**Kick-off: greenhouse harvesting mobile manipulator**

Tomato growers are short of pickers. They want a battery vehicle with a robot arm that drives along the crop, cuts whole trusses and brings them back on board. We plan 30 a year as a mid-priced product. Processes and suppliers are open.

**Where it works**
- Concrete paths with ramps of 10°, where it must turn on the spot.
- Rows with heating pipes as rails: 51 mm across, 550 mm between centres, their tops about 50 mm above path level. The ground beside them is no higher than the path. It must change from path to pipes by itself.
- Warm, damp air, dew, dripping water and wet pipes.

**What it must do**
- Reach trusses 0.8 to 1.1 m above the path and up to 0.6 m to either side of the row's centre line.
- Cut stalks up to 8 mm thick and keep hold of a truss of 1.5 kg.
- Carry 5 kg at an ISO 9409-1-50-4-M6 tool flange, so that growers can fit other tools.
- Carry 100 kg on its deck.
- Travel at 1 m/s on the path and 0.5 m/s on the pipes.
- Work three hours on a charge, at 48 V and no more than 1,200 W.

**Limits**
- Footprint 1,500 × 900 mm, with the arm folded.
- No more than 300 kg empty, because of the pipe supports.

**Safety**
- People work in the same rows. Travelling forward on the level, it must stop within 1 m of detecting someone. In any other direction, contact must stop it before anything rigid reaches the person.
- Stop functions to performance level d of ISO 13849-1.
- Staff must be able to push a dead vehicle out of a row.

**Service**
- The battery and the tool must come off without dismantling the rest.

---

**What the loads come to**

I work with 245 kg empty and 345 kg laden, or 3,380 N. On a 10° ramp the laden vehicle needs 3,380 × sin 10° = 590 N, plus about 70 N of rolling resistance. On wet pipes I count on a friction of only 0.15, so grip settles the layout before motor power does.

**One vehicle for path and pipes**

On the path, two driven wheels near the middle and four swivel casters let it turn on the spot. Steered wheels would add two axes for the same result.

For the pipes, the simplest scheme is two flanged axles with one driven. That puts about half the weight on driven rollers. Ballast would help, but it uses up the mass limit. Instead, each 200 mm drive wheel carries a 105 mm steel drum on its inner side. The drum rides on the pipe while the tyre hangs outside it. With the front axle driven too, and the axles sharing the remaining load equally, (1,680 + 850) / 3,380 = 75 % of the laden weight drives and brakes.

Drums and roller treads both stand 47.5 mm above the path. The pipes therefore lift the vehicle by only about 2.5 mm at the row's mouth, and no lifting gear is needed.

**Keeping the drive wheels pressed down**

With the drive wheel over a ramp's foot, it must drop 475 × tan 10° × 635 / 1,110 = 48 mm below the line between the casters. A rigid mounting would lift it clear. Each wheel hangs on a 280 mm swing arm with 50 mm of travel each way.

A 28 N/mm spring halfway along the arm is compressed by 55 mm. It gives 28 × 55 / 2 = 770 N at the wheel, and about 840 N with the weight of arm and wheel. At full droop about 490 N is left.

Vertical loads bend the 25 mm pivot shaft most when the two tyres carry the whole laden vehicle, 1,690 N each, with the arms against their upper stops. Spring and stop then press on each arm with 3,380 N together. At the outer bearing the moment is 3,380 × 128 − 1,690 × 131 = 211 N m, or about 140 MPa. S235 of this thickness yields at 225 MPa, which leaves some room for side forces on the tyre. How much of it they take has still to be worked out.

The roller flanges are 112 mm across. At the foot of the ramp they clear the slope by under 2 mm. Caster wear and tolerances can use that up, so before release both must be added up and the flanges made smaller if they would touch.

**Drive and brakes**

Each 500 W hub motor gives 40 N m, or 400 N at the tyre. Two give 800 N against the 660 N needed on the ramp, which takes a friction of 660 / 1,680 = 0.39. Their spring brakes hold the same 800 N. At 120 rpm the tyre runs at 1.26 m/s and the drum at 0.66 m/s. A 400 W gearmotor turns the front axle by chain.

**Stopping for people**

A safety scanner in the front skirt watches the way ahead. I assume a friction of 0.4 on the path and a reaction of 0.2 s. From 1.2 m/s the laden vehicle stops in 0.37 + 0.24 = 0.61 m. On wet pipes, braked by the drums and the front axle, it stops from 0.65 m/s in 0.19 + 0.13 = 0.32 m.

A rear scanner would allow fast reversing, but I leave it out for cost. In reverse and when turning, the vehicle is held to 0.2 m/s, with 60 mm deep contact bumpers at both ends. The sides have none. With 0.1 s of reaction it needs 10 + 20 = 30 mm on the path and 18 + 20 = 38 mm on the pipes. From 0.3 m/s it would need 23 + 30 = 53 mm on the path, but the bumper's rail takes at least 12 of the 60 mm.

The isolator in the rear panel stands 16 mm out, which leaves 44 mm. A key there would stand 28 mm out and leave only 32 mm, so its switch is on the console. A 40 mm bumper would leave 24 mm and fail.

**Arm without a lift**

A lift column would add mass and another axis. The hardest truss hangs at 1.1 m on the left, 735 mm from the arm, which stands 135 mm right of centre to leave room for bin and crate. With the hand level, the first wrist axis must stand 435 mm out and 433 mm up from the shoulder, a distance of 614 mm. An upper arm of 410 mm and a forearm of 290 mm reach 700 mm, so a fixed pedestal is enough. It stands far enough forward for the shoulder's cap to pass the control cabinet with 6 mm. A hand would be crushed in that gap, so the waist needs a stop that leaves the 100 mm of ISO 13854. It must keep the shoulder at least 67° away from pointing straight back at the cabinet. Where it can bear, and how it takes the blow of a swinging arm, has still to be worked out.

The shoulder carries 5 kg at the flange (41 N m) and 1.5 kg in the hand (15 N m). With the arm's own weight I estimate 131 N m when stretched out, against 135 N m rated and 200 N m peak. The first wrist joint needs an estimated 14 of its 27 N m.

**Two joint sizes**

Three large and three small joints share one layout: a 100:1 strain wave reducer with its own crossed-roller bearing, a frameless motor, a brake, two encoders and a driver board. The shafts are hollow, so supply and signal leads run inside from board to board. Cables outside would catch in the crop. Between foot and tool flange only the camera's coax comes outside, in a hose along the forearm.

At 90 housings of each size a year, sand-cast A356 with machined bores suits. A die-casting tool would not pay, and milling from solid would waste most of the billet.

**Cutting and holding in one stroke**

A gripper with a separate cutter needs two actuators. Here one 300 N electric cylinder pulls two crossed blades shut through slanted slots. Nearly shut, each blade gets 150 N / tan 18° = 460 N sideways, at a lever equal to that of the stalk. On an 8 mm stalk about 220 N is left, which I estimate is just enough. Rubber pads and toothed claws under the blades hold the stalk on the fruit's side of the cut.

**Body for thirty a year**

Pressing tools are out of reach at this volume. The tub is a 6 mm S235 floor plate with 40 × 40 × 3 box rails and folded sheet, welded and coated. Wheels and rollers run in closed housings, and the floor has eight drain holes. The deck is vacuum-formed from 4 mm ABS, which needs only one simple tool.

The 3 mm steel load table spans 460 mm. With 1,000 N spread over its front half alone, it sees about 104 MPa. Large sheet edges are broken by hand, which costs labour.

**Power and wiring**

A 48 V, 50 Ah battery holds 2,400 Wh. A two-channel safety relay takes the stop button, bumpers, scanner and remote stop, and drops two contactors in series. A tilt sensor on the same backplate lowers the relay's speed limits on the way down a ramp. A spring-return switch opens the wheel brakes without drive power, so that a stopped vehicle can be pushed. With a flat battery the switch would do nothing, so a socket in the rear panel feeds it from a portable 48 V pack, which must come with the vehicle and have its own 5 A fuse, but isn't in the model yet. The isolator is turned off first, to keep the pack from feeding the battery. The arm's supply bears 15 A, and 30 A briefly, so its six motors cannot all peak together.

**Assembly and service**

The tub is welded and coated first. Each wheel drive is built on the bench and lifted in from below, and its guide bolt winds up the spring. Battery, controls, deck, tables, cabinet and arm follow from above. The front half of the table lifts off alone to free the battery. The hand comes off with four screws and two plugs, its own and the camera's.

**Check against the brief**

The model doesn't yet have the waist's stop, the contact edges along the sides, the portable pack, the rib under the table or protection for people beside the moving arm. They hold up its release, and so do the three questions to the buyer.

- Footprint: length missed, at 1,540 mm over the bumpers. The front rollers and rear casters already fill the tub, and thinner bumpers would not stop it in time. Will the buyer allow 40 mm more, or must the running gear be laid out anew? Width met, at about 862 mm with the casters swung out, and at no more than 900 mm with the side edges called for below.
- Mass: estimated at 245 kg, to be weighed.
- Truss positions: met by the link lengths. The fruit bin stands as high as the shoulder, so the waist cannot turn the shoulder through the left side. To change sides, the arm swings over the top. Folding close in on the right is to be tested with the hose fitted.
- Arm payload: within rated torque on the estimated masses, with only 3 % in hand when both payloads act together. To be tested.
- Deck load: met when spread over the table, at 104 MPa against the 140 MPa that DC01 sheet can be counted on to bear. Set down along the middle of the span, the same load would bring about 207 MPa, and for that the table needs a rib underneath.
- Cutting 8 mm stalks and holding 1.5 kg: to be tested, above all on wet stalks.
- Speeds: met going forward, at 1.2 and 0.65 m/s, but missed down a ramp, where the cap is 0.6 m/s. Will the buyer take that, or must the drive wheels get more grip or load? Missed in reverse, at 0.2 m/s and only 0.1 m/s down a ramp, for want of a rear scanner. Is reversing that slowly enough for the buyer, or is that scanner worth its cost?
- Turning on the spot: met on the level. On a ramp, where the free casters give no hold sideways, it is to be tested.
- Ramp: travel and torque met. Grip when wet is to be tested. At the assumed friction only 670 + 70 − 590 = 150 N is left to brake it on the way down, so the tilt sensor caps the speed there. From 1.2 m/s it would need 1.66 + 0.24 = 1.90 m to stop. The cap of 0.6 m/s takes 0.41 + 0.12 = 0.53 m. Backing down at 0.2 m/s would take 46 + 20 = 66 mm, so the cap in reverse is 0.1 m/s, which takes 12 + 10 = 22 mm. Below a friction of about 590 / 1,680 = 0.35 it can slide into someone at any speed, so the tyres must change to treaded rubber if they slip, and that must pass the same test.
- Stopping: met on paper going forward, at the assumed friction. Met on paper in reverse on the path too, where it needs 30 of the 44 mm that the isolator leaves. In reverse on the pipes it needs 38 mm, and the usable crush is to be tested. Missed when turning on the spot: the bumpers cover only the ends, so a rigid side can reach a person. Contact edges must run along both sides too, as deep as the 900 mm width allows. They would cross the hatches, which take up nearly the whole height of the skirt, so how to fix them and still open the hatches has to be worked out. A caster swung outward then lies only (900 − 862) / 2 = 19 mm behind their face, so the turning speed must be worked out from that.
- Three hours: holds only if the average stays below 800 W. At a steady 1,200 W it is two hours. To be tested, and if the average is higher, the battery must grow.
- 1,200 W limit: to be tested. It relies on driving and picking in turn.
- Tool flange, battery and tool access: met.
- Change from path to pipes: the heights fit. Steering into the rollers' side play of about 4 mm is to be tested.
- Pushing by hand: the brakes open, with the portable pack when the battery is flat. The push it takes isn't shown: the drag of three unpowered geared motors comes on top of about 70 N of rolling resistance, and has to be measured.
- Damp and dew: to be tested.
- Performance level d: to be assessed.
- People beside the moving arm and its blades: protection not shown. How the arm notices them or limits its force must be worked out before release.
- Price: not costed.

design.py (build123d, millimetres) builds the pieces and their assembly, and ends with product, the parts list, where each made piece names the folder of its shop programs. Its other words: bodies: what moves as one, the first standing still; joins: how the copies of a body hold; joints: a tree, each at 0 in the pose drawn; stops: copies that meet at the end of a range; loops: pins that close a linkage; couples: gears, screws, belts and cables; rolls: how it runs on the floor; springs: their two ends; cables: drawn only; order: each copy with the way it comes from, and how far; show: about six seconds of the product at work; along: threaded on before the wire is fixed; carries: the load of its use; yearly: how many are made in a year; spec: the ratings, loads, sizes and flows of such a product; drives: what moves each axis; tools: tool points with their payload. Part 1 of 5:

FILE: design.py
"""Greenhouse tomato-picking mobile manipulator: a rail-and-floor vehicle with a six-axis arm and a truss cutter.

x runs toward the console at the rear, y to the right side, z up from the floor.
"""

import math
from collections import defaultdict, namedtuple
from functools import cache
from types import SimpleNamespace

from build123d import *


# ---------------------------------------------------------------- sizes: tub and frame
LENGTH, WIDTH, CORNER_R = 1420, 820, 40
SKIRT_T, SKIRT_BOTTOM, SKIRT_TOP = 2, 85, 262
SKIRT_SEAM_X = 100  # butt weld behind the hatches
FRONT_NOTCH_X, REAR_NOTCH_X, REAR_NOTCH_Y = (-545, -430), 560, 285  # room for the casters to swing
FLOOR_Z, FLOOR_T = 120, 6
FLOOR_TOP = FLOOR_Z + FLOOR_T
WELD_GAP = 0.1
EDGE_BREAK = 0.3  # on open cut edges of pieces that are too large to tumble; done by hand after cutting
DRAIN_D, DRAINS = 8, [(x, s * y) for x, y in ((-660, 360), (-200, 180), (60, 180), (680, 200)) for s in (-1, 1)]  # in the floor plate
TUBE, TUBE_WALL, TUBE_R = 40, 3, 4  # EN 10219 box section
FRAME_TOP, RAIL_Y, RAIL_LENGTH = 351, 240, 1230
CROSS_X = (-555, -255, -85, 150, 420, 592)
POST_X = (-545, -160, 350, 580)
SIDE_RAIL_Y, SIDE_RAIL_LENGTH = 384, 260  # one ahead of each wheel housing and one behind it
LEDGE = SimpleNamespace(width=12, t=2, end_x=650)  # welded inside the skirt's top; the end pieces reach back to end_x
RIM_SEAL = SimpleNamespace(width=10, t=5, squeeze=2)
FLAT_SEAL = SimpleNamespace(t=2, squeezed=1.4)  # behind doors and hatches
HATCH = SimpleNamespace(half=432, top=252, bottom=92, cut=(85, 68), t=1.5)
HATCH_WINDOW = SimpleNamespace(half=400, top=230, bottom=132, cut=(55, 44))
SIDE_SIGN = SimpleNamespace(half=415, top=236, bottom=109, cut=(76, 62), t=1)
HATCH_SCREWS = [(x, 244) for x in (-420, -210, 0, 210, 420)] + [(x, 101) for x in (-345, -172.5, 0, 172.5, 345)]
TAPE = SimpleNamespace(width=19, t=1.6, side=660, end=500, inset=16)  # foam tape lets the signs grow in the heat
SONAR_Y, SONAR_Z = 318, 213
SCANNER = SimpleNamespace(size=(106, 80, 102), base=38, nose=45, head=(70, 88), axis=56, lift=2, screws=(60, 22), lead=(22, 30))  # across, high, deep; it scans 178 above the floor
NICHE = SimpleNamespace(width=190, height=93, depth=83, t=3, lap=2)  # holds the scanner behind a window in the front skirt, 40 behind the bumper's face
PANEL_HOLE = 22.3  # IEC 60947-5-1 mounting hole
SOCKET_PANEL = SimpleNamespace(w=550, h=100, z=196, t=2, window=(510, 72), screws=(532, 60))
SOCKET_Y = {"Rescue socket": -200, "Power button": -95, "Charging socket": 40, "Isolator": 130, "Network socket": 215}
BUMPER = SimpleNamespace(length=780, depth=60, height=38, z=101, screw_y=(-240, 0, 240), lead_x=675, lead_y=120)

# ---------------------------------------------------------------- sizes: deck
SHELL_T, DECK_Z = 4, FRAME_TOP + 4
# Outside of the deck shell, bottom to top: half length, half width, height, corner radius.
SHELL_RINGS = [(706, 406, SKIRT_TOP + RIM_SEAL.t - RIM_SEAL.squeeze, 36), (704, 404, 291, 36), (703, 403, 296, 36), (701, 400, 301, 36), (697, 394, 306, 35), (668, 335, 337, 30), (645, 292, 353, 27), (637, 282, DECK_Z, 26),
               (603, 212, DECK_Z, 20), (602, 211, 364, 20)]
SHELL_HOLE, SHELL_PILOT, PILLAR_HOLE = 18, 16.2, 16  # the cabinet's two front holes locate the shell; from there it can grow in the heat
TABLE = SimpleNamespace(x0=-625, x1=52, half=245, top=380, t=3, r=3)
TABLE_SEAM_X = CROSS_X[1]  # the front half comes off alone, to change the battery
DECK_GAP = 0.5  # table and cabinet stand this far above the shell
TABLE_SCREWS = [(x, y) for x in (-590, -290, -220, 10) for y in (-230, 230)]
PILLAR_SEAL = SimpleNamespace(bore=11.6, outer=24, free=30)  # a foam sleeve round each pillar, squeezed between shell and table
TABLE_CORNER = SimpleNamespace(leg=25, height=14, t=2, screw=15, z=362)  # an angle inside each corner, screwed to both flanges
CABINET_SCREWS = [(x, y) for x in (120, 334, 548) for y in (-RAIL_Y, RAIL_Y)]  # driven from above, through the doors
SPACER = SimpleNamespace(d=16, bore=7.5, shank=10)  # pressed into the cabinet's feet; they find the shell's holes and stand on the rivet nuts
SEAM_SEAL = SimpleNamespace(length=476, width=16, t=2, web=1.6)  # squeezed between the table's halves
V_RING = SimpleNamespace(height=9, section=7, squeeze=0.5, bore=117)  # round the pedestal
WALL_SEAL = SimpleNamespace(width=15, t=5, z=372.5)  # between the table's end and the cabinet's wall; the water runs off its ends, outside the shell's upstand
GROMMET_HOLE, GLAND_HOLE, BUSH_HOLE = 22, 16.3, 10

# ---------------------------------------------------------------- sizes: cabinet
CABINET = SimpleNamespace(x0=55, x1=630, half=270, bottom=DECK_Z + DECK_GAP, top=850, t=1.5, r=6, ledge_z=632, ledge_x=566, brow_x=515)  # x0: clear of the shoulder's cap
DOOR = SimpleNamespace(x=250, z=575, w=342, h=392, gap=1.5, lap=20, frame_t=2)
SCREEN = SimpleNamespace(w=316, h=174, bezel=8, body=(288, 146, 34), screws=(304, 120), up_slope=118)
BUTTON_Y = {"Mode switch": -180, "Reset button": -60, "Run lamp": 65, "Emergency stop button": 190, "Key switch": -123}
BEACON_AT, REMOTE_AT, REMOTE_TURN = (455, -145), (368, -178), -28
FAN = SimpleNamespace(y=-120, z=740, size=80, pitch=71.5, depth=25)
VENTS, GRILLE = ((FAN.y, FAN.z), (150, 440)), SimpleNamespace(size=92, depth=7, base=2.5)  # both behind a louvred filter
WALL_GLAND = (-190, 498)
FOOT_BAR = SimpleNamespace(length=500, width=42, t=3, x=334, z=DECK_Z + FLAT_SEAL.squeezed)  # on a gasket
BACKPLATE = SimpleNamespace(x0=110, x1=478, y=60, top=785, t=3, r=4, flange=30, foot=70)
BACKPLATE_SCREWS = [(x, y) for x in CROSS_X[3:5] for y in (90, 116)]
STAY = SimpleNamespace(width=36, t=3, z=680, tab=22, knee_y=168, screw_y=188, pitch=18)  # from the backplate down to each of its rails

# ---------------------------------------------------------------- sizes: running gear
WHEEL_X, WHEEL_D, WHEEL_W, WHEEL_Y = -15, 200, 50, 311  # WHEEL_Y: its inner face, 6 clear of a pipe rail when a flange bears
HUB = SimpleNamespace(d=60, core=(140, 8, 38), screws=(40, 26), stub=(20, 30), outlet=12)  # the fixed part of the wheel's hub motor
# On the inside of each drive wheel, level with the rollers' treads. It rides on the pipe, so that the hub motor drives and brakes there too, and its tyre stays level with the path
DRUM = SimpleNamespace(d=105, length=43, floor=10, wall=7, pilot=40, circle=64, screws=6, boss=(80, 6), thread=12)
SWING_ARM = SimpleNamespace(length=280, t=15, y=363, bosses=(36, 24))  # y: its inner face; the pivot lies behind the wheel
PIVOT_BLOCK_Y, PIVOT_SHAFT = (70, 205), 330
SWING = 10.3  # degrees each way: 50 at the wheel, where the foot and the crest of a 10 degree ramp take 48
SHELF = SimpleNamespace(size=(64, 60), t=10, top=108, slot=(22, 14), slot_x=-2)  # halfway along the swing arm
SPRING = SimpleNamespace(y=333, wire=8, outer=56, coils=13, fitted=165, free=220)  # 28 N/mm; the wheel presses with 840 N, and with 490 N at full droop
SEAT = SimpleNamespace(head=6, spigot=10, sleeve=28, bore=16, thread=36)  # welded under the housing's roof; its thread reaches up over the locking patch at the guide bolt's tip
GUIDE_BOLT, GUIDE_WASHER = 110, (13, 37, 3)  # long enough to catch its thread with the spring free, and so to wind the preload in
HOUSING = SimpleNamespace(x=(-125, 290), y=(258, 392), t=5, r=6, wall=2, outlet=(373, 200))  # shuts each wheel off from the tub; inside sizes
CASTER = SimpleNamespace(d=100, width=32, trail=35, plate=(100, 80, 4), holes=(80, 60))
CASTER_PAD_T = 10  # welded on the floor plate for the threads
CASTERS = {"front left": (-490, -345, 112), "front right": (-490, 345, -112), "rear left": (620, -345, -95), "rear right": (620, 345, 95)}  # x, y, way it trails
AXLE_X, AXLE_D, AXLE_LENGTH = {"front": -635, "rear": 482}, 25, 604
BLOCK = SimpleNamespace(height=36.5, length=84, width=38, pitch=56, y=190)  # UCPA205
BLOCK_PAD = SimpleNamespace(size=(116, 60), t=10, window=(96, 44), slot=17)  # welded over a window in the floor plate; its slots square the shaft
ROLLER = SimpleNamespace(flange=112, tread=84, hub=50, y=228, hub_length=22, tread_length=51, flange_t=8)
ROLLER_COVER = SimpleNamespace(size=(110, 76, 26), t=1.5, y=279)
RAIL_MOTOR = SimpleNamespace(x=-535, y=95, z=88, square=60, length=220, pilot=40, circle=52, shaft=14, shaft_length=35, key=5)  # y: its face
BRACKET = SimpleNamespace(width=134, t=10, screws=96, slot=17)  # its slots tension the chain, from under the vehicle
LUG = SimpleNamespace(size=(24, 50), t=10)  # welded under the floor plate, one for each slot
CHAIN = SimpleNamespace(pitch=9.525, roller=6.35, plate=8.2, width=13, y=128)  # ISO 606 06B-1, 36 links; y: the sprockets' outer face
SPROCKET = SimpleNamespace(teeth={"axle": 17, "motor": 13}, hub={"axle": 40, "motor": 28}, t=5.3, length=22, pin_z=14)
SPROCKET_COVER = SimpleNamespace(size=(100, 42), t=3, window=(80, 22))
RAIL_CABLE_AT = (-230, -110)  # where the rail motor's cable comes up through the floor
BATTERY = SimpleNamespace(x=-411, size=(240, 350, 190), sockets=12, strap_x=(-480, -330), strap=30, t=2, foot=30, handle=(100, 34, 110))
BATTERY_PAD = SimpleNamespace(length=320, t=4, squeeze=0.7)
BATTERY_REST = SimpleNamespace(size=(20, 320), t=10)  # one under each strap keeps the battery off the floor
BATTERY_STOP = SimpleNamespace(size=(20, 160), t=20, gap=1)
CABLE_POST = SimpleNamespace(x=(-80, 50), size=(110, 110), t=3, y=(-30, 0, 30), z=85)  # carries the battery's leads
CHARGE_FUSE = SimpleNamespace(x=-180, size=(64, 28, 22), pitch=76)
DRIVER = SimpleNamespace(x=405, y=(-105, 0, 105), size=(134, 97, 36), holes=(148, 60))  # left wheel, rail axle, right wheel
FLOOR_PILLAR = 12  # drivers and charge fuse stand this high above the floor

# ---------------------------------------------------------------- sizes: arm
ARM_X, ARM_Y, SHOULDER_Z = -180, 135, 560  # so far from the cabinet that the shoulder swings past it
UPPER_ARM, FOREARM, WRIST_TO_FLANGE = 410, 290, 97
POSE = {"waist": 11, "shoulder": -19, "elbow": 124, "wrist 1": 92, "wrist 2": -97, "tool roll": 0}  # from the arm standing upright
JOINT_RANGE, RATIO = 175, 100
FOOT = SimpleNamespace(d=170, t=14, height=64, circle=145, pilot=60)
PAD = SimpleNamespace(size=(190, 130), t=10, circle=84, bore=50, pins=(30, 150))
BASE_PIN = (8, 20)  # spring pins that clock the pedestal and the foot
PEDESTAL_D, PEDESTAL_BORE, PEDESTAL_DRAIN = 120, 102, 22
# Round connectors, each screwed into a spot face that lies at z and so far from the axis. nose: the coupling's thread and length; plug: across and long.
ARM_SOCKET = SimpleNamespace(z=34, face=46, spot=28, m=20, pitch=1.5, thread=10, flats=24, collar=10, nose=(23, 12), plug=(28, 55))  # M23, in the foot's side
HAND_SOCKET = SimpleNamespace(z=19, face=33.5, spot=15, m=10, pitch=1, thread=8, flats=12, collar=4, nose=(8, 7), plug=(11, 16), outlet=(16, 18))  # M8 to IEC 61076-2-104, in the tool flange's side
ELBOW = SimpleNamespace(offset=62, reach=92)  # forearm axis from the joint face; forearm socket from the elbow axis
# Sections of the elbow, from the joint face round to the forearm: x, z, turn, radius.
ELBOW_SECTIONS = [(0, 0, 0, 59), (0, 14, 0, 59), (2.5, 33, 15, 59), (15, 53, 35, 55.5), (37, 63, 58, 46.5), (56, 63, 78, 38), (70, 62, 90, 35), (80, 62, 90, 34.5), (92, 62, 90, 34.5)]
ELBOW_WALL = 6
WRIST_TURN, ELBOW_PIN, ELBOW_SCREW = 180, (4, 26), 30  # the first wrist joint's turn about the forearm; pin and screws in the elbow's thick socket


class JointSize:
    """One size of arm joint. z runs along its axis toward the output, from the neck's axis; the neck points along x."""


def joint_size(**sizes):  # all that lies inside the housing
    j = JointSize()
    vars(j).update(sizes)
    j.reducer_z, j.wall_z, j.bearing_w, j.seal_w = 18, 6, 7, 4
    j.flange_z = j.front + 1
    j.seat_z = j.reducer_z + 3  # the reducer's bolt face, ahead of its pilot
    j.pocket = j.reducer + 1  # clears the reducer's rim
    j.barrel = j.pocket + 7  # outside of the housing round the reducer; it tapers to d at the cap
    j.plate_z = j.wall_z - j.stator_length - j.plate_gap  # front face of the bearing plate
    j.brake_z = j.plate_z - 9
    j.brake_back = j.brake_z - 12
    j.shaft_end = j.brake_back - 4
    j.track_z = j.shaft_end - 3.5  # magnet tracks of both encoders
    j.head_z = j.track_z - 2.4  # back of their read head
    j.board_z = j.track_z - 5.5
    j.cap_z = j.board_z - j.cap_room  # the tallest plug, and a bend of three diameters over it
    j.collar = j.shaft + 3.6
    j.rotor_z = j.wall_z - 2 - j.rotor_length
    return j


# Hollow strain wave units of size 25 and 17: 110 and 80 across, twelve M4 on 102 and twelve M3 on 74.
LARGE = joint_size(name="Large", d=112, front=51, rear=-51, output=58, neck=75, neck_d=92, blend=4, seat=89, socket=74, socket_depth=14, spigot_bore=60,
                   radial=(5, 16, 8), reducer=110, pilot=86, reducer_screws=(4, 25, 12, 102), reducer_head_z=38, output_ring=(85, 34), wave_d=61, wave_back=38, output_screws=(5, 16, 8, 48),
                   stator=(76, 48), stator_length=28, rotor_length=24, plate_gap=2, plate=100, plate_screws=(4, 16, 3, 88), shaft=30, bearing=42, seal=38, shaft_bore=20, wave_seat=26,
                   inner_bearing=(17, 23), quill=(18, 13), key=(4, 16), brake=74, brake_circle=64, cable_r=44, cable_slot=22, lead_r=32, lead_slot=10, cap_edge=16, cap_room=34, tube=(78, 60),
                   pin=(5, 14), socket_pin=(4, 12), tracks=(19, 14.5, 13), board=94, board_bore=14, pillars=86, notch=14, core=2.7, phase=2.2,
                   # Plugs on the board: x, y, height of the socket, and height when mated.
                   plugs={"neck power": (22, 0, 10, 19), "quill power": (-22, 0, 10, 19), "neck signal": (23, 13, 6, 8), "quill signal": (-19, 12, 6, 8), "motor": (0, -24, 15, 21),
                          "brake": (-24, 24, 6, 8), "encoder": (-8, 24, 4.5, 7)})
SMALL = joint_size(name="Small", d=78, front=44, rear=-40, output=50, neck=57, neck_d=69, blend=3, seat=66, socket=56, socket_depth=11, spigot_bore=44,
                   radial=(4, 12, 6), reducer=80, pilot=60, reducer_screws=(3, 16, 12, 74), reducer_head_z=31, output_ring=(60, 22), wave_d=42, wave_back=33, output_screws=(4, 12, 6, 32),
                   stator=(50, 31), stator_length=18, rotor_length=15, plate_gap=1, plate=70, plate_screws=(3, 16, 3, 60), shaft=20, bearing=32, seal=28, shaft_bore=13, wave_seat=18,
                   inner_bearing=(10, 15), quill=(12, 8), key=(3, 10), brake=50, brake_circle=41, cable_r=30, cable_slot=11, lead_r=21, lead_slot=6, cap_edge=12, cap_room=30, tube=(62, 44),
                   pin=(3, 10), socket_pin=(3, 10), tracks=(16, 11.5, 10), board=65, board_bore=10, pillars=58, notch=11, core=2, phase=1.5,
                   plugs={"neck power": (15, 0, 11, 16.5), "quill power": (-15.5, 0, 11, 16.5), "neck signal": (15, 10, 6, 8), "quill signal": (-14, 9.5, 6, 8), "motor": (0, -26, 11, 16.5),
                          "brake": (-22, 16, 6, 8), "encoder": (-6, 16, 4.5, 7)})
LONG_PILLAR = round(LARGE.brake_z - LARGE.board_z)  # from bearing plate to board, in both sizes
SLIP = 0.03  # clearance on diameter of spigots and pilots
PRESS = 0.04  # interference on diameter between made pieces
BEARING_PLAY = 0.02  # the motor bearings' outer rings slide into seats that are this much over size, and retaining compound holds them
QUILL_FIT = 0.01  # the seat of the quill bearing's outer ring is this much under size: M7
JOURNAL_FIT = 0.01  # and journals this much over: k5
LEAD_IN = 0.5
TAPER = SimpleNamespace(start=12, r=100)  # of a housing's barrel: from its rear face, and its blends
MOTOR_LEAD, BRAKE_LEAD, ENCODER_LEAD = 120, 244, 236  # angles at which they pass the board's rim
READ_HEAD = SimpleNamespace(angle=200, arc=60, gap=0.4, screws=18, pegs=6, grip=6.5)  # on the brake's back, over both tracks
HEAT_BLOCK = SimpleNamespace(size=(30, 8, 24), y=41.5, screws=18, pad=1.5)  # from the large board's bridge to the bearing plate
BOARD_T, NOTCH_DEPTH = 1.6, 4.5  # notches for leads reach this far inside the leads' circle
CAP_PILLAR, CAP_WALL = 20, 2.5
CAP_SPIGOT = SimpleNamespace(length=3, wall=1.5, play=0.3)  # centres the cap in the housing
GASKET_T, GASKET_SQUEEZE = 3, 1  # closed-cell foam, which takes up the scatter of brake, pillars, board and cap

# ---------------------------------------------------------------- sizes: hand, from the tool flange's face; x is up, z forward
ISO_FLANGE = SimpleNamespace(d=63, circle=50, recess=31.5, dowel=6, dowel_angle=45)  # ISO 9409-1-50-4-M6
ADAPTER_T = 8
DOWEL_SLOT = SimpleNamespace(length=7, width=6.05)  # radial, in the adapter: the pilot centres the hand, and the dowel only clocks it
HAND = SimpleNamespace(half_x=12, half_y=17, end=179, pocket=(20, 108, 22), floor=-9, cover_screws=(50, 100), wall_y=14)
CYLINDER = SimpleNamespace(z=25, size=(18, 20, 80), rod=6, stroke=16, screws=(37, 93))
HAND_LEAD = SimpleNamespace(d=4, x=5.5, z=33, hole=7)  # the cylinder's lead leaves by the body's side, clear of the key for the flange's screw
PIVOT_Z, BLADE_T, BLADE_SHEET, PIN_D = 169, 3.8, 4, 4
# Shoulder screw ISO 7379. Its shoulder stands in a bore of the body, which takes the 4.9 N m of a stalled cut with about 100 MPa; a lock nut draws it down
PIVOT = SimpleNamespace(d=8, length=16, m=6, thread=11, head=13, high=5.5, let_in=6, hole=6.2, boss=9)
BLADE_SHIM = SimpleNamespace(bore=PIVOT.d, d=14, t=1.8)  # shim ring DIN 988 on the upper blade; it sets the room of the wave washer
BLADE_LEVER, OPENING = 34, 18  # from the pivot to the clevis pin when shut; degrees that each blade opens
CLEVIS = SimpleNamespace(d=16, z=106.5, end=140, slot_z=113)
CAM_ROLLER = SimpleNamespace(d=7, length=3.6, play=0.1)  # one on the clevis pin for each blade's slot
# Each jaw hangs under its blade's edge, so that the pads hold the stalk on the fruit's side of the cut
JAW = SimpleNamespace(x0=22, x1=56, face=8.5, back=17.5, depth=15.5, r=5, screws=((30, 13), (48, 13)))
JAW_PAD = SimpleNamespace(size=(32, 14), t=8)  # solid rubber, 40 Shore A: about 35 N on a stalk of 4 mm, 45 N on 5 and 170 N on 8, of the 450 N that the cylinder gives there
CLAW = SimpleNamespace(t=1, tips=1, pitch=2.5, depth=1.5, flat=0.7, teeth=13)  # under each pad; its teeth bite the stalk, so that it holds when wet with sap
TOOL_POINT = PIVOT_Z + 34  # there the cylinder's 300 N give 220 N between the blades on a stalk of 8 mm, and more as they close
CAMERA = SimpleNamespace(size=(25, 90, 25), x=38, z=6, pitch=45)
HOSE_SPIGOT = SimpleNamespace(d=27.5, length=36, lap=8)
HOSE_D, HOSE_ENTRY = 35, (101, 28)  # where its cable enters the forearm: from the elbow's axis, and the angle round the tube

# ---------------------------------------------------------------- sizes: things on the table
CRATE = SimpleNamespace(x0=-440, x1=-146, y0=-128, y1=45, height=58, wall=3, pegs=((-400, -92), (-290, -92)))  # it slips over two pegs by its drain holes
BASKET = SimpleNamespace(x=-349, y=-53, z=524, d=242, depth=85)
BIN = SimpleNamespace(y0=-165, y1=35, wall=3, outline=[(-52, 380), (42, 380), (42, 596), (-179, 596), (-228, 492)], r=12)
BIN_PEG = SimpleNamespace(d=16, height=60, play=1, at=((5, -120), (5, -10)))  # the bin's weight lies ahead of its foot; it slips over these

# ---------------------------------------------------------------- standard sizes
PITCH = {3: 0.5, 4: 0.7, 5: 0.8, 6: 1, 8: 1.25, 10: 1.5, 12: 1.75}
CLEARANCE = {3: 3.4, 4: 4.5, 5: 5.5, 6: 6.6, 8: 9, 10: 11, 12: 13.5}
CAP_HEAD = {3: (5.5, 2.5), 4: (7, 3), 5: (8.5, 4), 6: (10, 5), 8: (13, 6), 10: (16, 8), 12: (18, 10)}  # ISO 4762: across, key
BUTTON_HEAD = {3: (5.7, 2), 4: (7.6, 2.5), 5: (9.5, 3), 6: (10.5, 4)}  # ISO 7380
SUNK_HEAD = {3: (6.72, 2), 4: (8.96, 2.5), 5: (11.2, 3)}  # ISO 10642
CLINCH = {3: (4.2, 6.3, 1.5), 4: (5.4, 7.9, 2)}  # self-clinching nuts: hole, across, height
RIVET_NUT = SimpleNamespace(hole=9, head=10, bulge=11.5, length=14, thread=9)  # M6, small countersunk head
WASHER_T = 1.6  # ISO 7089, M6 and M8

# ================================================================ features that many pieces share
UP, DOWN = (Align.CENTER, Align.CENTER, Align.MIN), (Align.CENTER, Align.CENTER, Align.MAX)
FLIP = Rot(180, 0, 0)
Drilling = namedtuple("Drilling", "at d depth tap thread sink ream pitch", defaults=(0, 0, 0, False, 0))


def facing(origin, normal, x_dir=None):
    return Location(Plane(origin, x_dir=x_dir, z_dir=normal))


def polar(r, angle):
    return r * math.cos(math.radians(angle)), r * math.sin(math.radians(angle))


def circle_of(count, d, z, start=0, turn=Location()):
    """Places on a bolt circle."""
    return [Pos(*polar(d / 2, start + 360 * k / count), z) * turn for k in range(count)]


def round_about(count, d, z):
    """Places round a cylinder, facing outward."""
    return [Rot(0, 0, 360 * (k + 0.5) / count) * facing((d / 2, 0, z), (1, 0, 0), (0, 0, 1)) for k in range(count)]


def corners(w, h):
    return [(a * w / 2, b * h / 2) for a in (-1, 1) for b in (-1, 1)]


def plain(places, d, depth, ream=False):
    return [Drilling(at, d, depth, ream=ream) for at in places]


def tapped(places, m, thread, through=False):
    """Tapped holes; the drill of a blind one goes three pitches deeper than the thread."""
    return [Drilling(at, round(m - PITCH[m], 1), thread if through else thread + 3 * PITCH[m], m, thread) for at in places]


def for_socket(at, s, wall):
    """The fine thread that a round connector is screwed into."""
    return [Drilling(at, s.m - s.pitch, wall, s.m, wall, pitch=s.pitch)]


def sunk(places, m, depth):
    return [Drilling(at, CLEARANCE[m], depth, sink=SUNK_HEAD[m][0]) for at in places]


def for_clinch_nuts(places, m, depth):
    return plain(places, CLINCH[m][0], depth)


def for_rivet_nuts(places):
    return [Drilling(at, RIVET_NUT.hole, TUBE_WALL, sink=RIVET_NUT.head) for at in places]


def drill(holes):
    """Cuts the holes in the part that is being built; each one's place faces out of the metal."""
    shafts = [h.at * Solid.make_cylinder(d / 2, depth + 0.3, Plane((0, 0, -depth))) for h in holes for d, depth in ((h.d, h.depth), (h.tap, h.thread)) if d]
    cones = [h.at * Solid.make_cone(1, h.sink / 2 + 0.3, h.sink / 2 - 0.7, Plane((0, 0, 1 - h.sink / 2))) for h in holes if h.sink]
    add(shafts + cones, mode=Mode.SUBTRACT)


def chamfered(points):
    """The corners of a closed outline; a third number breaks that corner by so much."""
    out = []
    for before, p, after in zip(points[-1:] + points[:-1], points, points[1:] + points[:1]):
        if len(p) == 2:
            out.append(p)
        else:
            out += [tuple(u + (v - u) * p[2] / math.dist(p[:2], q[:2]) for u, v in zip(p[:2], q)) for q in (before, after)]
    return out


def outline(points, plane=Plane.XY, r=0):
    with BuildSketch(plane) as sketch:
        Polygon(*chamfered(list(points)), align=None)
        if r:
            fillet(sketch.vertices(), r)
    return sketch.sketch


def turned(points, mode=Mode.ADD):
    """Revolves a half section, given as (radius, z), about the z axis."""
    revolve(outline(points, Plane.XZ), Axis.Z, mode=mode)


def ring_section(inner, outer, z0, z1, edge=0.3):
    return [(inner / 2, z0, edge), (outer / 2, z0, edge), (outer / 2, z1, edge), (inner / 2, z1, edge)]


def folded(middle, t, r, plane):
    """The section of a bent sheet, from the line through its middle and its inside radius."""
    with BuildSketch(plane) as sketch:
        with BuildLine():
            FilletPolyline(*middle, radius=r + t / 2)
        trace(line_width=t)
    return sketch.sketch


def edges_broken(blank, t, open_d=0):
    """A sheet piece with a chamfer on both edges of each cut. Round holes stay square for what sits in them, save the empty ones of diameter open_d."""
    across = lambda edge: math.isclose(edge.length, t, abs_tol=0.001)
    covered = lambda edge: edge.is_closed and not math.isclose(2 * edge.radius, open_d)
    with BuildPart() as part:
        add(blank)
        cuts = [face for face in part.faces() if any(map(across, face.edges()))]
        chamfer([edge for face in cuts for edge in face.edges() if not across(edge) and not covered(edge)], EDGE_BREAK)
    return part.part


def rounded_ring(length, width, r, band):
    """The plan of a band that runs round inside a rounded rectangle."""
    with BuildSketch() as sketch:
        RectangleRounded(length, width, r)
        RectangleRounded(length - 2 * band, width - 2 * band, max(r - band, 2), mode=Mode.SUBTRACT)
    return sketch.sketch


def block(x, y, z, mode=Mode.ADD):
    """A box between two values on each axis."""
    with Locations((sum(x) / 2, sum(y) / 2, sum(z) / 2)):
        Box(abs(x[1] - x[0]), abs(y[1] - y[0]), abs(z[1] - z[0]), mode=mode)


def pegs(places, d, length, mode=Mode.ADD, align=UP):
    with Locations(*places):
        Cylinder(d / 2, length, align=align, mode=mode)


def cut_through(places, d, depth):
    pegs(places, d, depth, Mode.SUBTRACT, DOWN)


# ================================================================ tub and frame
SIDES = {"left": -1, "right": 1}
AXLE_Z = FLOOR_TOP - BLOCK.height  # rail axles and the swing arms' pivots
STRAP_SCREWS = [(x, s * (BATTERY.size[1] / 2 + BATTERY.foot - 12)) for x in BATTERY.strap_x for s in (-1, 1)]
DRIVER_SCREWS = [(DRIVER.x + u, y + v) for y in DRIVER.y for u, v in corners(*DRIVER.holes)]
FUSE_SCREWS = [(CHARGE_FUSE.x + s * CHARGE_FUSE.pitch / 2, 0) for s in (-1, 1)]
UNITS_Z = FLOOR_TOP + FLOOR_PILLAR
PIVOT_X = WHEEL_X + SWING_ARM.length
SPRING_X = PIVOT_X - SWING_ARM.length / 2
ROLLERS = [(x, s * ROLLER_COVER.y) for x in AXLE_X.values() for s in (-1, 1)]
BLOCK_PADS = [(x, s * y) for x, y in [(x, BLOCK.y) for x in AXLE_X.values()] + [(PIVOT_X, y) for y in PIVOT_BLOCK_Y] for s in (-1, 1)]
SPROCKET_AT = (AXLE_X["front"], CHAIN.y - SPROCKET.t / 2)


def floor_holes():
    top = lambda points: [Pos(x, y, FLOOR_T) for x, y in points]
    return tapped(top(STRAP_SCREWS), 6, FLOOR_T, True) + tapped(top(DRIVER_SCREWS + FUSE_SCREWS), 4, FLOOR_T, True)


def floor_plate_blank():
    inset, (x0, x1), (y0, y1) = SKIRT_T + WELD_GAP, HOUSING.x, HOUSING.y
    with BuildPart() as part:
        with BuildSketch():
            RectangleRounded(LENGTH - 2 * inset, WIDTH - 2 * inset, CORNER_R - inset)
            with Locations(*[(x + u, y + v) for x, y, _ in CASTERS.values() for u, v in corners(*CASTER.holes)]):
                Circle(CLEARANCE[8] / 2, mode=Mode.SUBTRACT)
            with Locations(*[((x0 + x1) / 2, s * (y0 + y1) / 2) for s in (-1, 1)]):
                RectangleRounded(x1 - x0, y1 - y0, 4, mode=Mode.SUBTRACT)
            with Locations(*ROLLERS):
                RectangleRounded(ROLLER_COVER.size[0] - 6, ROLLER_COVER.size[1] - 6, 4, mode=Mode.SUBTRACT)
            with Locations(*BLOCK_PADS):
                RectangleRounded(*BLOCK_PAD.window, 3, mode=Mode.SUBTRACT)
            with Locations(SPROCKET_AT):
                RectangleRounded(*SPROCKET_COVER.window, 4, mode=Mode.SUBTRACT)
            with Locations(RAIL_CABLE_AT, *[(s * BUMPER.lead_x, s * BUMPER.lead_y) for s in (-1, 1)]):
                Circle(GROMMET_HOLE / 2, mode=Mode.SUBTRACT)
            with Locations(*DRAINS):
                Circle(DRAIN_D / 2, mode=Mode.SUBTRACT)
        extrude(amount=FLOOR_T)
        drill(floor_holes())
    return part.part


@cache
def make_floor_plate():
    return edges_broken(floor_plate_blank(), FLOOR_T, DRAIN_D)


@cache
def make_bearing_pad():
    with BuildPart() as part:
        with BuildSketch():
            RectangleRounded(*BLOCK_PAD.size, 6)
            with GridLocations(BLOCK.pitch, 0, 2, 1):
                SlotOverall(BLOCK_PAD.slot, CLEARANCE[10], mode=Mode.SUBTRACT)
        extrude(amount=BLOCK_PAD.t)
    return part.part


@cache
def make_sprocket_cover():
    with BuildPart() as part:
        with BuildSketch():
            RectangleRounded(*SPROCKET_COVER.size, 5)
        extrude(amount=SPROCKET_COVER.t)
    return part.part


def tray(length, width, height, t):
    """A tray upside down; its walls meet at the corners, which are welded shut."""
    with BuildPart() as part:
        for across, along, plane in ((width, length, Plane.YZ), (length, width, Plane.XZ)):
            half = across / 2 - t / 2
            extrude(folded([(-half, 0), (-half, height - t / 2), (half, height - t / 2), (half, 0)], t, t, plane), along / 2 - 2 * t, both=True)
            with BuildSketch(plane):
                with Locations((-half, 0), (half, 0)):
                    Rectangle(t, height - 2 * t - 1, align=(Align.CENTER, Align.MIN))
            extrude(amount=along / 2 - t - WELD_GAP, both=True)
    return part.part


@cache
def make_roller_cover():
    return tray(*ROLLER_COVER.size, ROLLER_COVER.t)


NICHE_AT = facing((SKIRT_T + WELD_GAP - LENGTH / 2, 0, FLOOR_TOP), (1, 0, 0), (0, 1, 0))
SCANNER_AT = Pos(0, SCANNER.lift, NICHE.depth - NICHE.t) * Rot(0, 180, 0)  # in the niche
SCANNER_SCREWS = [Pos(u, SCANNER.base / 2 + v) * FLIP for u, v in corners(*SCANNER.screws)]
NICHE_OUTLET = SCANNER_AT * facing((NICHE.width / 2, *SCANNER.lead), (1, 0, 0))


@cache
def make_scanner_niche():
    """Back wall, roof and sides; the floor plate is its sill. z points from the skirt into the tub."""
    n = NICHE
    blank = tray(n.width, 2 * n.height, n.depth, n.t)
    with BuildPart() as part:
        add(blank)
        split(bisect_by=Plane.XZ, keep=Keep.BOTTOM)
        cut_through([SCANNER_AT * at * Pos(0, 0, n.t) for at in SCANNER_SCREWS], CLEARANCE[5], n.t)
        cut_through([NICHE_OUTLET], GROMMET_HOLE, n.t)
    return part.part


ROOF_Z = SHELF.top + SPRING.fitted + SEAT.head  # underside of a wheel housing's roof


def wheel_housing(side):
    """Roof and ends; side is -1 on the left and 1 on the right."""
    h = HOUSING
    (x0, x1), top = (h.x[0] - h.t / 2, h.x[1] + h.t / 2), ROOF_Z + h.t / 2
    with BuildPart() as part:
        extrude(folded([(x0, FLOOR_TOP), (x0, top), (x1, top), (x1, FLOOR_TOP)], h.t, h.r, Plane.XZ.offset(-side * sum(h.y) / 2)), (h.y[1] - h.y[0]) / 2, both=True)
        cut_through([housing_outlet(side)], GROMMET_HOLE, h.t)
    return part.part


def housing_outlet(side):
    return facing((HOUSING.x[1] + HOUSING.t, side * HOUSING.outlet[0], HOUSING.outlet[1]), (1, 0, 0))


@cache
def make_left_wheel_housing():
    return wheel_housing(-1)


@cache
def make_right_wheel_housing():
    return wheel_housing(1)


@cache
def make_housing_wall():
    """Drawn as (x, z); it laps half the thickness of roof and ends, which leaves a corner to weld in."""
    h = HOUSING
    with BuildPart() as part:
        with BuildSketch() as sketch:
            with Locations((sum(h.x) / 2, FLOOR_TOP)):
                Rectangle(h.x[1] - h.x[0] + h.t, ROOF_Z + h.t / 2 - FLOOR_TOP, align=(Align.CENTER, Align.MIN))
            fillet(sketch.vertices().group_by(Axis.Y)[-1], h.r + h.t / 2)
        extrude(amount=h.wall)
    return part.part


@cache
def make_end_ledge():
    """The rear one; the front one is the same, turned round."""
    inset = SKIRT_T + WELD_GAP
    with BuildPart() as part:
        extrude(rounded_ring(LENGTH - 2 * inset, WIDTH - 2 * inset, CORNER_R - inset, LEDGE.width), LEDGE.t, dir=(0, 0, 1))
        block((-LENGTH, LEDGE.end_x + WELD_GAP), (-WIDTH, WIDTH), (0, LEDGE.t), Mode.SUBTRACT)
    return part.part


@cache
def make_side_ledge():
    with BuildPart() as part:
        Box(2 * LEDGE.end_x, LEDGE.width, LEDGE.t, align=UP)
    return part.part


@cache
def make_rim_seal():
    inset = SKIRT_T + 1
    with BuildPart() as part:
        extrude(rounded_ring(LENGTH - 2 * inset, WIDTH - 2 * inset, CORNER_R - inset, RIM_SEAL.width), RIM_SEAL.t, dir=(0, 0, 1))
    return part.part


def caster_pad_holes():
    return tapped([Pos(*p, CASTER_PAD_T) for p in corners(*CASTER.holes)], 8, CASTER_PAD_T, True)


@cache
def make_caster_pad():
    with BuildPart() as part:
        with BuildSketch():
            RectangleRounded(CASTER.plate[0] + 4, CASTER.plate[1] + 4, 8)
        extrude(amount=CASTER_PAD_T)
        drill(caster_pad_holes())
    return part.part


@cache
def make_cable_post():
    with BuildPart() as part:
        with BuildSketch() as sketch:
            Rectangle(*CABLE_POST.size, align=(Align.CENTER, Align.MIN))
            fillet(sketch.vertices().group_by(Axis.Y)[-1], 12)
            with Locations(*[(y, CABLE_POST.z) for y in CABLE_POST.y]):
                Circle(GROMMET_HOLE / 2, mode=Mode.SUBTRACT)
        extrude(amount=CABLE_POST.t)
    return part.part


TUBE_LENGTHS = {"top rail": RAIL_LENGTH, "side rail": SIDE_RAIL_LENGTH, "cross rail": 2 * RAIL_Y - TUBE, "post": FRAME_TOP - TUBE - FLOOR_TOP}


def box_tube(length, holes=()):
    """Box section along x, about the origin."""
    with BuildPart() as part:
        with BuildSketch(Plane.YZ):
            RectangleRounded(TUBE, TUBE, TUBE_R)
            RectangleRounded(TUBE - 2 * TUBE_WALL, TUBE - 2 * TUBE_WALL, TUBE_R - TUBE_WALL, mode=Mode.SUBTRACT)
        extrude(amount=length / 2, both=True)
        if holes:
            drill(holes)
    return part.part


def top_rail_holes(side):
    return for_rivet_nuts([Pos(x, y - side * RAIL_Y, TUBE / 2) for x, y in TABLE_SCREWS + CABINET_SCREWS if y * side > 0])


def backplate_rail_holes():
    return for_rivet_nuts([Pos(y, 0, TUBE / 2) for y in [y for _, y in BACKPLATE_SCREWS[:2]] + [STAY.screw_y]])


@cache
def make_left_top_rail():
    return box_tube(TUBE_LENGTHS["top rail"], top_rail_holes(-1))


@cache
def make_right_top_rail():
    return box_tube(TUBE_LENGTHS["top rail"], top_rail_holes(1))


@cache
def make_side_rail():
    return box_tube(TUBE_LENGTHS["side rail"])


@cache
def make_cross_rail():
    return box_tube(TUBE_LENGTHS["cross rail"])


@cache
def make_backplate_rail():
    return box_tube(TUBE_LENGTHS["cross rail"], backplate_rail_holes())


@cache
def make_post():
    return box_tube(TUBE_LENGTHS["post"])


def pad_pins(z):
    return [Pos(*polar(PAD.circle / 2, angle), z) for angle in PAD.pins]


def pad_holes():
    return tapped(circle_of(6, PAD.circle, PAD.t), 8, PAD.t, True) + plain(pad_pins(PAD.t), BASE_PIN[0], PAD.t)


@cache
def make_pedestal_pad():
    with BuildPart() as part:
        with BuildSketch():
            RectangleRounded(*PAD.size, 8)
            Circle(PAD.bore / 2, mode=Mode.SUBTRACT)
        extrude(amount=PAD.t)
        drill(pad_holes())
    return part.part


def hexagon(s):
    """The outline that hatch, window and side sign share, as (x, z)."""
    return [(-s.half, s.top), (-s.half, s.bottom + s.cut[1]), (s.cut[0] - s.half, s.bottom), (s.half - s.cut[0], s.bottom), (s.half, s.bottom + s.cut[1]), (s.half, s.top)]


def on_end(end, y, z, out=0):
    return facing((end * (LENGTH / 2 + out), y, z), (end, 0, 0), (0, end, 0))


def on_side(side, x, z, out=0):
    return facing((x, side * (WIDTH / 2 + out), z), (0, side, 0), (-side, 0, 0))


SOCKET_PANEL_SCREWS = [on_end(1, y, SOCKET_PANEL.z + z) for y, z in corners(*SOCKET_PANEL.screws)]


def skirt_holes(end):
    return for_clinch_nuts([on_side(s, x, z) for s in (-1, 1) for x, z in HATCH_SCREWS if (x - SKIRT_SEAM_X) * end > 0], 4, SKIRT_T)


def skirt_blank(end):
    """One half of the skirt: end is -1 at the front and 1 at the rear."""
    with BuildPart() as part:
        with BuildSketch(Plane.XY.offset(SKIRT_BOTTOM)):
            RectangleRounded(LENGTH, WIDTH, CORNER_R)
            RectangleRounded(LENGTH - 2 * SKIRT_T, WIDTH - 2 * SKIRT_T, CORNER_R - SKIRT_T, mode=Mode.SUBTRACT)
        extrude(amount=SKIRT_TOP - SKIRT_BOTTOM)
        block((SKIRT_SEAM_X + end * WELD_GAP / 2, -end * LENGTH), (-WIDTH, WIDTH), (0, DECK_Z), Mode.SUBTRACT)
        extrude(outline(hexagon(HATCH_WINDOW), Plane.XZ, 8), WIDTH, both=True, mode=Mode.SUBTRACT)
        if end < 0:
            x0, x1 = FRONT_NOTCH_X
            extrude(outline([(x0 - 25, 50), (x1 + 45, 50), (x1 - 25, FLOOR_Z), (x0 + 15, FLOOR_Z)], Plane.XZ, 15), WIDTH, both=True, mode=Mode.SUBTRACT)
            with BuildSketch(Plane(on_end(-1, 0, FLOOR_TOP))):
                RectangleRounded(NICHE.width - 2 * (NICHE.t + NICHE.lap), NICHE.height - NICHE.t - NICHE.lap, 4, align=(Align.CENTER, Align.MIN))
            extrude(amount=-SKIRT_T, mode=Mode.SUBTRACT)
        else:
            for s in (-1, 1):
                block((REAR_NOTCH_X, LENGTH), (s * REAR_NOTCH_Y, s * WIDTH), (0, FLOOR_Z), Mode.SUBTRACT)
            with BuildSketch(Plane(on_end(1, 0, SOCKET_PANEL.z))):
                RectangleRounded(*SOCKET_PANEL.window, 8)
            extrude(amount=-SKIRT_T, mode=Mode.SUBTRACT)
            cut_through(SOCKET_PANEL_SCREWS, CLEARANCE[4], SKIRT_T)
        cut_through([on_end(end, s * SONAR_Y, SONAR_Z) for s in (-1, 1)], PANEL_HOLE, SKIRT_T)
        cut_through([on_end(end, y, BUMPER.z) for y in BUMPER.screw_y], CLEARANCE[5], SKIRT_T)
        cut_through([on_end(end, end * BUMPER.lead_y, BUMPER.z)], 8, SKIRT_T)  # the bumper's lead
        drill(skirt_holes(end))
    return part.part


@cache
def make_front_skirt():
    return edges_broken(skirt_blank(-1), SKIRT_T)


@cache
def make_rear_skirt():
    return edges_broken(skirt_blank(1), SKIRT_T)


def side_hatch_blank():
    with BuildPart() as part:
        extrude(outline(hexagon(HATCH), r=4), HATCH.t, dir=(0, 0, 1))
        cut_through([Pos(x, z, HATCH.t) for x, z in HATCH_SCREWS], 5, HATCH.t)
    return part.part


@cache
def make_side_hatch():
    return edges_broken(side_hatch_blank(), HATCH.t)


@cache
def make_hatch_gasket():
    with BuildPart() as part:
        extrude(outline(hexagon(HATCH), r=4), FLAT_SEAL.t, dir=(0, 0, 1))
        extrude(outline(hexagon(HATCH_WINDOW), r=8), FLAT_SEAL.t, dir=(0, 0, 1), mode=Mode.SUBTRACT)
        cut_through([Pos(x, z, FLAT_SEAL.t) for x, z in HATCH_SCREWS], 5, FLAT_SEAL.t)
    return part.part


@cache
def make_side_sign():
    with BuildPart() as part:
        extrude(outline(hexagon(SIDE_SIGN), r=2), SIDE_SIGN.t, dir=(0, 0, 1))
    return part.part


@cache
def make_tape(length):
    with BuildPart() as part:
        Box(length, TAPE.width, TAPE.t, align=UP)
    return part.part


def socket_panel_holes():
    return for_clinch_nuts([Pos(*p, SOCKET_PANEL.t) for p in corners(*SOCKET_PANEL.screws)], 4, SOCKET_PANEL.t)


@cache
def make_socket_panel():
    with BuildPart() as part:
        with BuildSketch():
            RectangleRounded(SOCKET_PANEL.w, SOCKET_PANEL.h, 4)
            with Locations(*[(y, 0) for y in SOCKET_Y.values()]):
                Circle(PANEL_HOLE / 2, mode=Mode.SUBTRACT)
        extrude(amount=SOCKET_PANEL.t)
        drill(socket_panel_holes())
    return part.part


@cache
def make_laser_scanner():
    """Its back lies on z = 0, and y is up."""
    s, (width, height, depth) = SCANNER, SCANNER.size
    with BuildPart() as part:
        with BuildSketch(Plane.XZ) as plan:
            Rectangle(width, depth, align=(Align.CENTER, Align.MIN))
            fillet(plan.vertices().group_by(Axis.Y)[-1], s.nose)
        extrude(amount=-s.base)
        with Locations(facing((0, s.base, s.axis), (0, 1, 0))):
            Cone(s.head[0] / 2, s.head[1] / 2, height - s.base, align=UP)
        cut_through(SCANNER_SCREWS, 5, 10)
    return part.part


@cache
def make_bumper():
    """Safety edge on its rail; z points away from the skirt."""
    with BuildPart() as part:
        with BuildSketch(Plane.XZ):
            with Locations((0, BUMPER.depth / 2)):
                Rectangle(BUMPER.length, BUMPER.depth)
        extrude(amount=BUMPER.height / 2, both=True)
        fillet(part.edges().filter_by(Axis.Y).group_by(Axis.Z)[-1], 35)
        fillet([e for e in part.edges() if abs(e.center().Y) > BUMPER.height / 2 - 1 and e.center().Z > 1], 15)
        cut_through([Pos(y, 0, 0) * FLIP for y in BUMPER.screw_y], 5, 12)
    return part.part


# ================================================================ deck
def ring_loft(rings):
    """A solid through level rounded rectangles."""
    with BuildPart() as part:
        for half_x, half_y, z, r in rings:
            with BuildSketch(Plane.XY.offset(z)):
                RectangleRounded(2 * half_x, 2 * half_y, r)
        loft(ruled=True)
    return part.part


def shell_inside():
    """The rings of the shell's inner skin, one wall from the outer."""
    rings = []
    for k, (half_x, half_y, z, r) in enumerate(SHELL_RINGS):
        near = [(a, b) for a, b in zip(SHELL_RINGS, SHELL_RINGS[1:])][max(k - 1, 0):k + 1]
        inward = lambda i: [Vector(a[2] - b[2], b[i] - a[i]).normalized() for a, b in near]
        across, along = inward(1), inward(0)
        step = (across[0] + across[-1]) * (SHELL_T / (1 + across[0].dot(across[-1])))
        rise = step.Y if len(near) == 2 else 0
        steepest = min(along, key=lambda n: n.X)
        rings.append((half_x + (SHELL_T - steepest.Y * rise) / steepest.X, half_y + step.X, z + rise, r + step.X))
    return rings


def shell_holes():
    places = [Pos(x, y, DECK_Z) for x, y in CABINET_SCREWS + TABLE_SCREWS]
    return plain(places[:2], SHELL_PILOT, SHELL_T, ream=True) + plain(places[2:len(CABINET_SCREWS)], SHELL_HOLE, SHELL_T) + plain(places[len(CABINET_SCREWS):], PILLAR_HOLE, SHELL_T)


def stacked(rings):
    """The shell's solid form: the bevelled rim, and the upstand on its flat top."""
    return [ring_loft(rings[:-2]), ring_loft(rings[-2:])]


@cache
def make_deck_shell():
    outside, inside = stacked(SHELL_RINGS), stacked(shell_inside())
    with BuildPart() as part:
        add(outside)
        add(inside, mode=Mode.SUBTRACT)
        drill(shell_holes())
    return part.part


CORNER_PLACES = [Pos(x, y, TABLE_CORNER.z) * Rot(0, 0, 90 * k) for k, (x, y) in enumerate(
    (x, s * (TABLE.half - TABLE.t)) for x, s in ((TABLE.x0 + TABLE.t, -1), (TABLE.x1 - TABLE.t, -1), (TABLE.x1 - TABLE.t, 1), (TABLE.x0 + TABLE.t, 1)))]


def corner_seats(out=0):
    return [facing((TABLE_CORNER.screw, -out, 0), (0, -1, 0)), facing((-out, TABLE_CORNER.screw, 0), (-1, 0, 0))]


def table_corner_holes():
    return for_clinch_nuts(corner_seats(), 4, TABLE_CORNER.t)


@cache
def make_table_corner():
    c = TABLE_CORNER
    with BuildPart() as part:
        extrude(folded([(c.leg, c.t / 2), (c.t / 2, c.t / 2), (c.t / 2, c.leg)], c.t, c.t, Plane.XY), c.height / 2, both=True)
        drill(table_corner_holes())
    return part.part

def table_blank(end):
    """A tray that is open toward the seam: end is -1 at the front and 1 at the rear."""
    t, bend = TABLE.t, TABLE.t + TABLE.r
    low, high = DECK_Z + DECK_GAP, TABLE.top - t / 2
    x0, x1, y = TABLE.x0 + t / 2, TABLE.x1 - t / 2, TABLE.half - t / 2
    with BuildPart() as part:
        extrude(folded([(-y, low), (-y, high), (y, high), (y, low)], t, TABLE.r, Plane.YZ.offset(TABLE.x0 + bend)), TABLE.x1 - TABLE.x0 - 2 * bend, dir=(1, 0, 0))
        extrude(folded([(x0, low), (x0, high), (x1, high), (x1, low)], t, TABLE.r, Plane.XZ), TABLE.half - bend, both=True)
        block((0, TABLE.x1), (-216, 216), (low, SHELL_RINGS[-1][2] + 1), Mode.SUBTRACT)  # over the shell's upstand
        cut_through([Pos(x, y, TABLE.top) for x, y in TABLE_SCREWS], CLEARANCE[6], t)
        cut_through([Pos(*p, TABLE.top) for p in BIN_PEG.at + CRATE.pegs], CLEARANCE[6], t)
        cut_through([at * seat for at in CORNER_PLACES for seat in corner_seats(t)], CLEARANCE[4], t)
        cut_through([Pos(ARM_X, ARM_Y, TABLE.top)], PEDESTAL_D + 3, t)
        block((TABLE_SEAM_X + end * DECK_GAP, -end * LENGTH), (-WIDTH, WIDTH), (DECK_Z, TABLE.top + 1), Mode.SUBTRACT)
    return part.part


@cache
def make_load_table():
    return edges_broken(table_blank(-1), TABLE.t)


@cache
def make_arm_table():
    return edges_broken(table_blank(1), TABLE.t)


@cache
def make_seam_seal():
    """A T upside down: its web fills the seam, and its foot lies under both halves of the table."""
    s = SEAM_SEAL
    with BuildPart() as part:
        Box(s.width, s.length, s.t, align=DOWN)
        Box(s.web, s.length, TABLE.t, align=UP)
    return part.part


@cache
def make_wall_seal():
    with BuildPart() as part:
        Box(2 * TABLE.half, WALL_SEAL.width, WALL_SEAL.t, align=UP)
    return part.part


@cache
def make_pillar_seal():
    """As squeezed."""
    return ring(PILLAR_SEAL.bore, PILLAR_SEAL.outer, DECK_Z, TABLE.top - TABLE.t)


@cache
def make_pedestal_seal():
    r, v = PEDESTAL_D / 2, V_RING
    with BuildPart() as part:
        turned([(v.bore / 2, v.height), (v.bore / 2, 3), (r + v.section - 1.5, -v.squeeze), (r + v.section, -v.squeeze), (r + 3, 3.5), (r + v.section, 4.5), (r + v.section - 1, v.height)])
    return part.part


PEG_THREAD = 13
PEG_SECTION = [(3, 0), (BIN_PEG.d / 2, 0, LEAD_IN), (BIN_PEG.d / 2, BIN_PEG.height, 3), (0, BIN_PEG.height), (0, PEG_THREAD + 4), (2.5, PEG_THREAD + 4), (2.5, PEG_THREAD), (3, PEG_THREAD)]


@cache
def make_bin_peg():
    with BuildPart() as part:
        turned(PEG_SECTION)
    return part.part


STRAP_HEIGHT = BATTERY_REST.t + BATTERY.size[2] + BATTERY_PAD.t - BATTERY_PAD.squeeze  # to its underside


@cache
def make_battery_rest():
    with BuildPart() as part:
        with BuildSketch():
            RectangleRounded(*BATTERY_REST.size, 4)
        extrude(amount=BATTERY_REST.t)
    return part.part


@cache
def make_battery_stop():
    with BuildPart() as part:
        with BuildSketch():
            RectangleRounded(*BATTERY_STOP.size, 4)
        extrude(amount=BATTERY_STOP.t)
    return part.part


@cache
def make_battery_pad():
    with BuildPart() as part:
        with BuildSketch():
            RectangleRounded(BATTERY.strap, BATTERY_PAD.length, 2)
        extrude(amount=BATTERY_PAD.t)
    return part.part


@cache
def make_battery_strap():
    t, width = BATTERY.t, BATTERY.size[1]
    y, top = width / 2 + 3, STRAP_HEIGHT + t / 2
    with BuildPart() as part:
        path = [(-width / 2 - BATTERY.foot, t / 2), (-y, t / 2), (-y, top), (y, top), (y, t / 2), (width / 2 + BATTERY.foot, t / 2)]
        extrude(folded(path, t, t, Plane.YZ), BATTERY.strap / 2, both=True)
        cut_through([Pos(0, y, t) for _, y in STRAP_SCREWS[:2]], CLEARANCE[6], t)
    return part.part


# ================================================================ cabinet
C = CABINET
BROW_Z = C.top - C.t - C.r - 0.5  # where the sloped edge meets the roof's bend
SLOPE = Vector(C.brow_x - C.ledge_x, 0, BROW_Z - C.ledge_z).normalized()
SCREEN_AT = facing(Vector(C.ledge_x, 0, C.ledge_z) + SLOPE * SCREEN.up_slope, (SLOPE.Z, 0, -SLOPE.X), (0, 1, 0))
DOOR_SCREWS = [(u, v) for u in (-DOOR.w / 2 + 12, DOOR.w / 2 - 12) for v in (-DOOR.h / 2 + 12, 0, DOOR.h / 2 - 12)]
DOOR_FOOT = C.bottom - DOOR.z  # the opening runs out at the cabinet's lower edge
LEDGE_X = (C.ledge_x + C.x1) / 2 + 1


def on_cabinet(side, out=0):
    return facing((DOOR.x, side * (C.half + out), DOOR.z), (0, side, 0), (-side, 0, 0))


def cabinet_hood_blank():
    y, top = C.half - C.t / 2, C.top - C.t / 2
    side = [(C.x0, C.bottom), (C.x1, C.bottom), (C.x1, C.ledge_z), (C.ledge_x, C.ledge_z), (C.brow_x, BROW_Z), (C.brow_x, C.top + 1), (C.x0, C.top + 1)]
    with BuildPart() as part:
        extrude(folded([(-y, C.bottom), (-y, top), (y, top), (y, C.bottom)], C.t, C.r, Plane.YZ), C.x1 + 1, dir=(1, 0, 0))
        extrude(outline(side, Plane.XZ), C.half + 1, both=True, mode=Mode.INTERSECT)
        with BuildSketch(Plane.XZ):
            with Locations((DOOR.x, DOOR.z + DOOR.h / 2 + DOOR.gap)):
                RectangleRounded(DOOR.w + 2 * DOOR.gap, C.top - C.bottom, 6, align=(Align.CENTER, Align.MAX))
        extrude(amount=C.half + 1, both=True, mode=Mode.SUBTRACT)
        cut_through([Pos(*BEACON_AT, C.top)], PANEL_HOLE, C.t)
    return part.part


@cache
def make_cabinet_hood():
    return edges_broken(cabinet_hood_blank(), C.t)


INNER_HALF = C.half - C.t - WELD_GAP


@cache
def make_console():
    back = Vector(-SLOPE.Z, 0, SLOPE.X) * (C.t / 2)
    along = lambda z: (Vector(C.ledge_x, 0, C.ledge_z) + back + SLOPE * ((z - C.ledge_z - back.Z) / SLOPE.Z)).X
    ledge, top = C.ledge_z - C.t / 2, C.top - C.t - 0.5
    with BuildPart() as part:
        extrude(folded([(C.x1 - C.t / 2, C.bottom), (C.x1 - C.t / 2, ledge), (along(ledge), ledge), (along(top), top)], C.t, C.t, Plane.XZ), INNER_HALF, both=True)
        fillet([e for e in part.edges() if e.center().Z > top - 1 and e.length < 2], C.r + 0.5)
        with Locations(SCREEN_AT):
            Box(SCREEN.body[0] + 2, SCREEN.body[1] + 2, C.t, align=DOWN, mode=Mode.SUBTRACT)
        cut_through([SCREEN_AT * Pos(*p) for p in corners(*SCREEN.screws)], CLEARANCE[4], C.t)
        cut_through([Pos(LEDGE_X, y, C.ledge_z) for y in BUTTON_Y.values()], PANEL_HOLE, C.t)
    return part.part


def back_wall_holes():
    return for_clinch_nuts([Pos(*VENTS[1]) * Pos(*p) * FLIP for p in corners(FAN.pitch, FAN.pitch)], 4, C.t)


@cache
def make_back_wall():
    """Drawn as (y, z)."""
    top = C.top - C.t - WELD_GAP
    with BuildPart() as part:
        with BuildSketch() as sketch:
            with Locations((0, (C.bottom + top) / 2)):
                Rectangle(2 * INNER_HALF, top - C.bottom)
            fillet(sketch.vertices().group_by(Axis.Y)[-1], C.r)
            with Locations((0, C.bottom)):  # over the shell's upstand
                Rectangle(432, 2 * (SHELL_RINGS[-1][2] + 1 - C.bottom), mode=Mode.SUBTRACT)
            with Locations(*VENTS):
                with GridLocations(0, 9, 1, 7):
                    SlotOverall(56, 5, mode=Mode.SUBTRACT)
            with Locations(*[(FAN.y + u, FAN.z + v) for u, v in corners(FAN.pitch, FAN.pitch)]):
                Circle(CLEARANCE[4] / 2, mode=Mode.SUBTRACT)
            with Locations(WALL_GLAND):
                Circle(GLAND_HOLE / 2, mode=Mode.SUBTRACT)
        extrude(amount=C.t)
        drill(back_wall_holes())
    return part.part


@cache
def make_filter_grille():
    """z points away from the wall; the louvres shed water downward."""
    g = GRILLE
    with BuildPart() as part:
        with BuildSketch():
            RectangleRounded(g.size, g.size, 5)
        extrude(amount=g.depth)
        with Locations((0, 0, g.depth)):
            with GridLocations(0, 9, 1, 7):
                Box(56, 5, 2 * g.depth + 10, rotation=(30, 0, 0), mode=Mode.SUBTRACT)
        cut_through([Pos(*p, g.depth) for p in corners(FAN.pitch, FAN.pitch)], CLEARANCE[4], g.depth)
        cut_through([Pos(*p, g.depth) for p in corners(FAN.pitch, FAN.pitch)], 9, g.depth - g.base)
    return part.part


FOOT_BAR_SCREWS = [(x - FOOT_BAR.x, RAIL_Y - INNER_HALF) for x, _ in CABINET_SCREWS[::2]]


def cabinet_foot_holes():
    return plain([Pos(*p, FOOT_BAR.t) for p in FOOT_BAR_SCREWS], SPACER.shank, FOOT_BAR.t, ream=True)


@cache
def make_cabinet_foot():
    """Its long edge, on the x axis, is welded to the hood and the door frame from above."""
    with BuildPart() as part:
        with BuildSketch():
            Rectangle(FOOT_BAR.length, FOOT_BAR.width, align=(Align.CENTER, Align.MAX))
        extrude(amount=FOOT_BAR.t)
        drill(cabinet_foot_holes())
    return part.part


@cache
def make_foot_gasket():
    with BuildPart() as part:
        with BuildSketch():
            Rectangle(FOOT_BAR.length, FOOT_BAR.width, align=(Align.CENTER, Align.MAX))
            with Locations(*FOOT_BAR_SCREWS):
                Circle(SHELL_HOLE / 2, mode=Mode.SUBTRACT)
        extrude(amount=FLAT_SEAL.t)
    return part.part


SPACER_SECTION = [(SPACER.bore / 2, FRAME_TOP - FOOT_BAR.z), (SPACER.d / 2, FRAME_TOP - FOOT_BAR.z, 1), (SPACER.d / 2, 0), ((SPACER.shank + PRESS) / 2, 0),
                  ((SPACER.shank + PRESS) / 2, FOOT_BAR.t - 0.2, 0.3), (SPACER.bore / 2, FOOT_BAR.t - 0.2)]
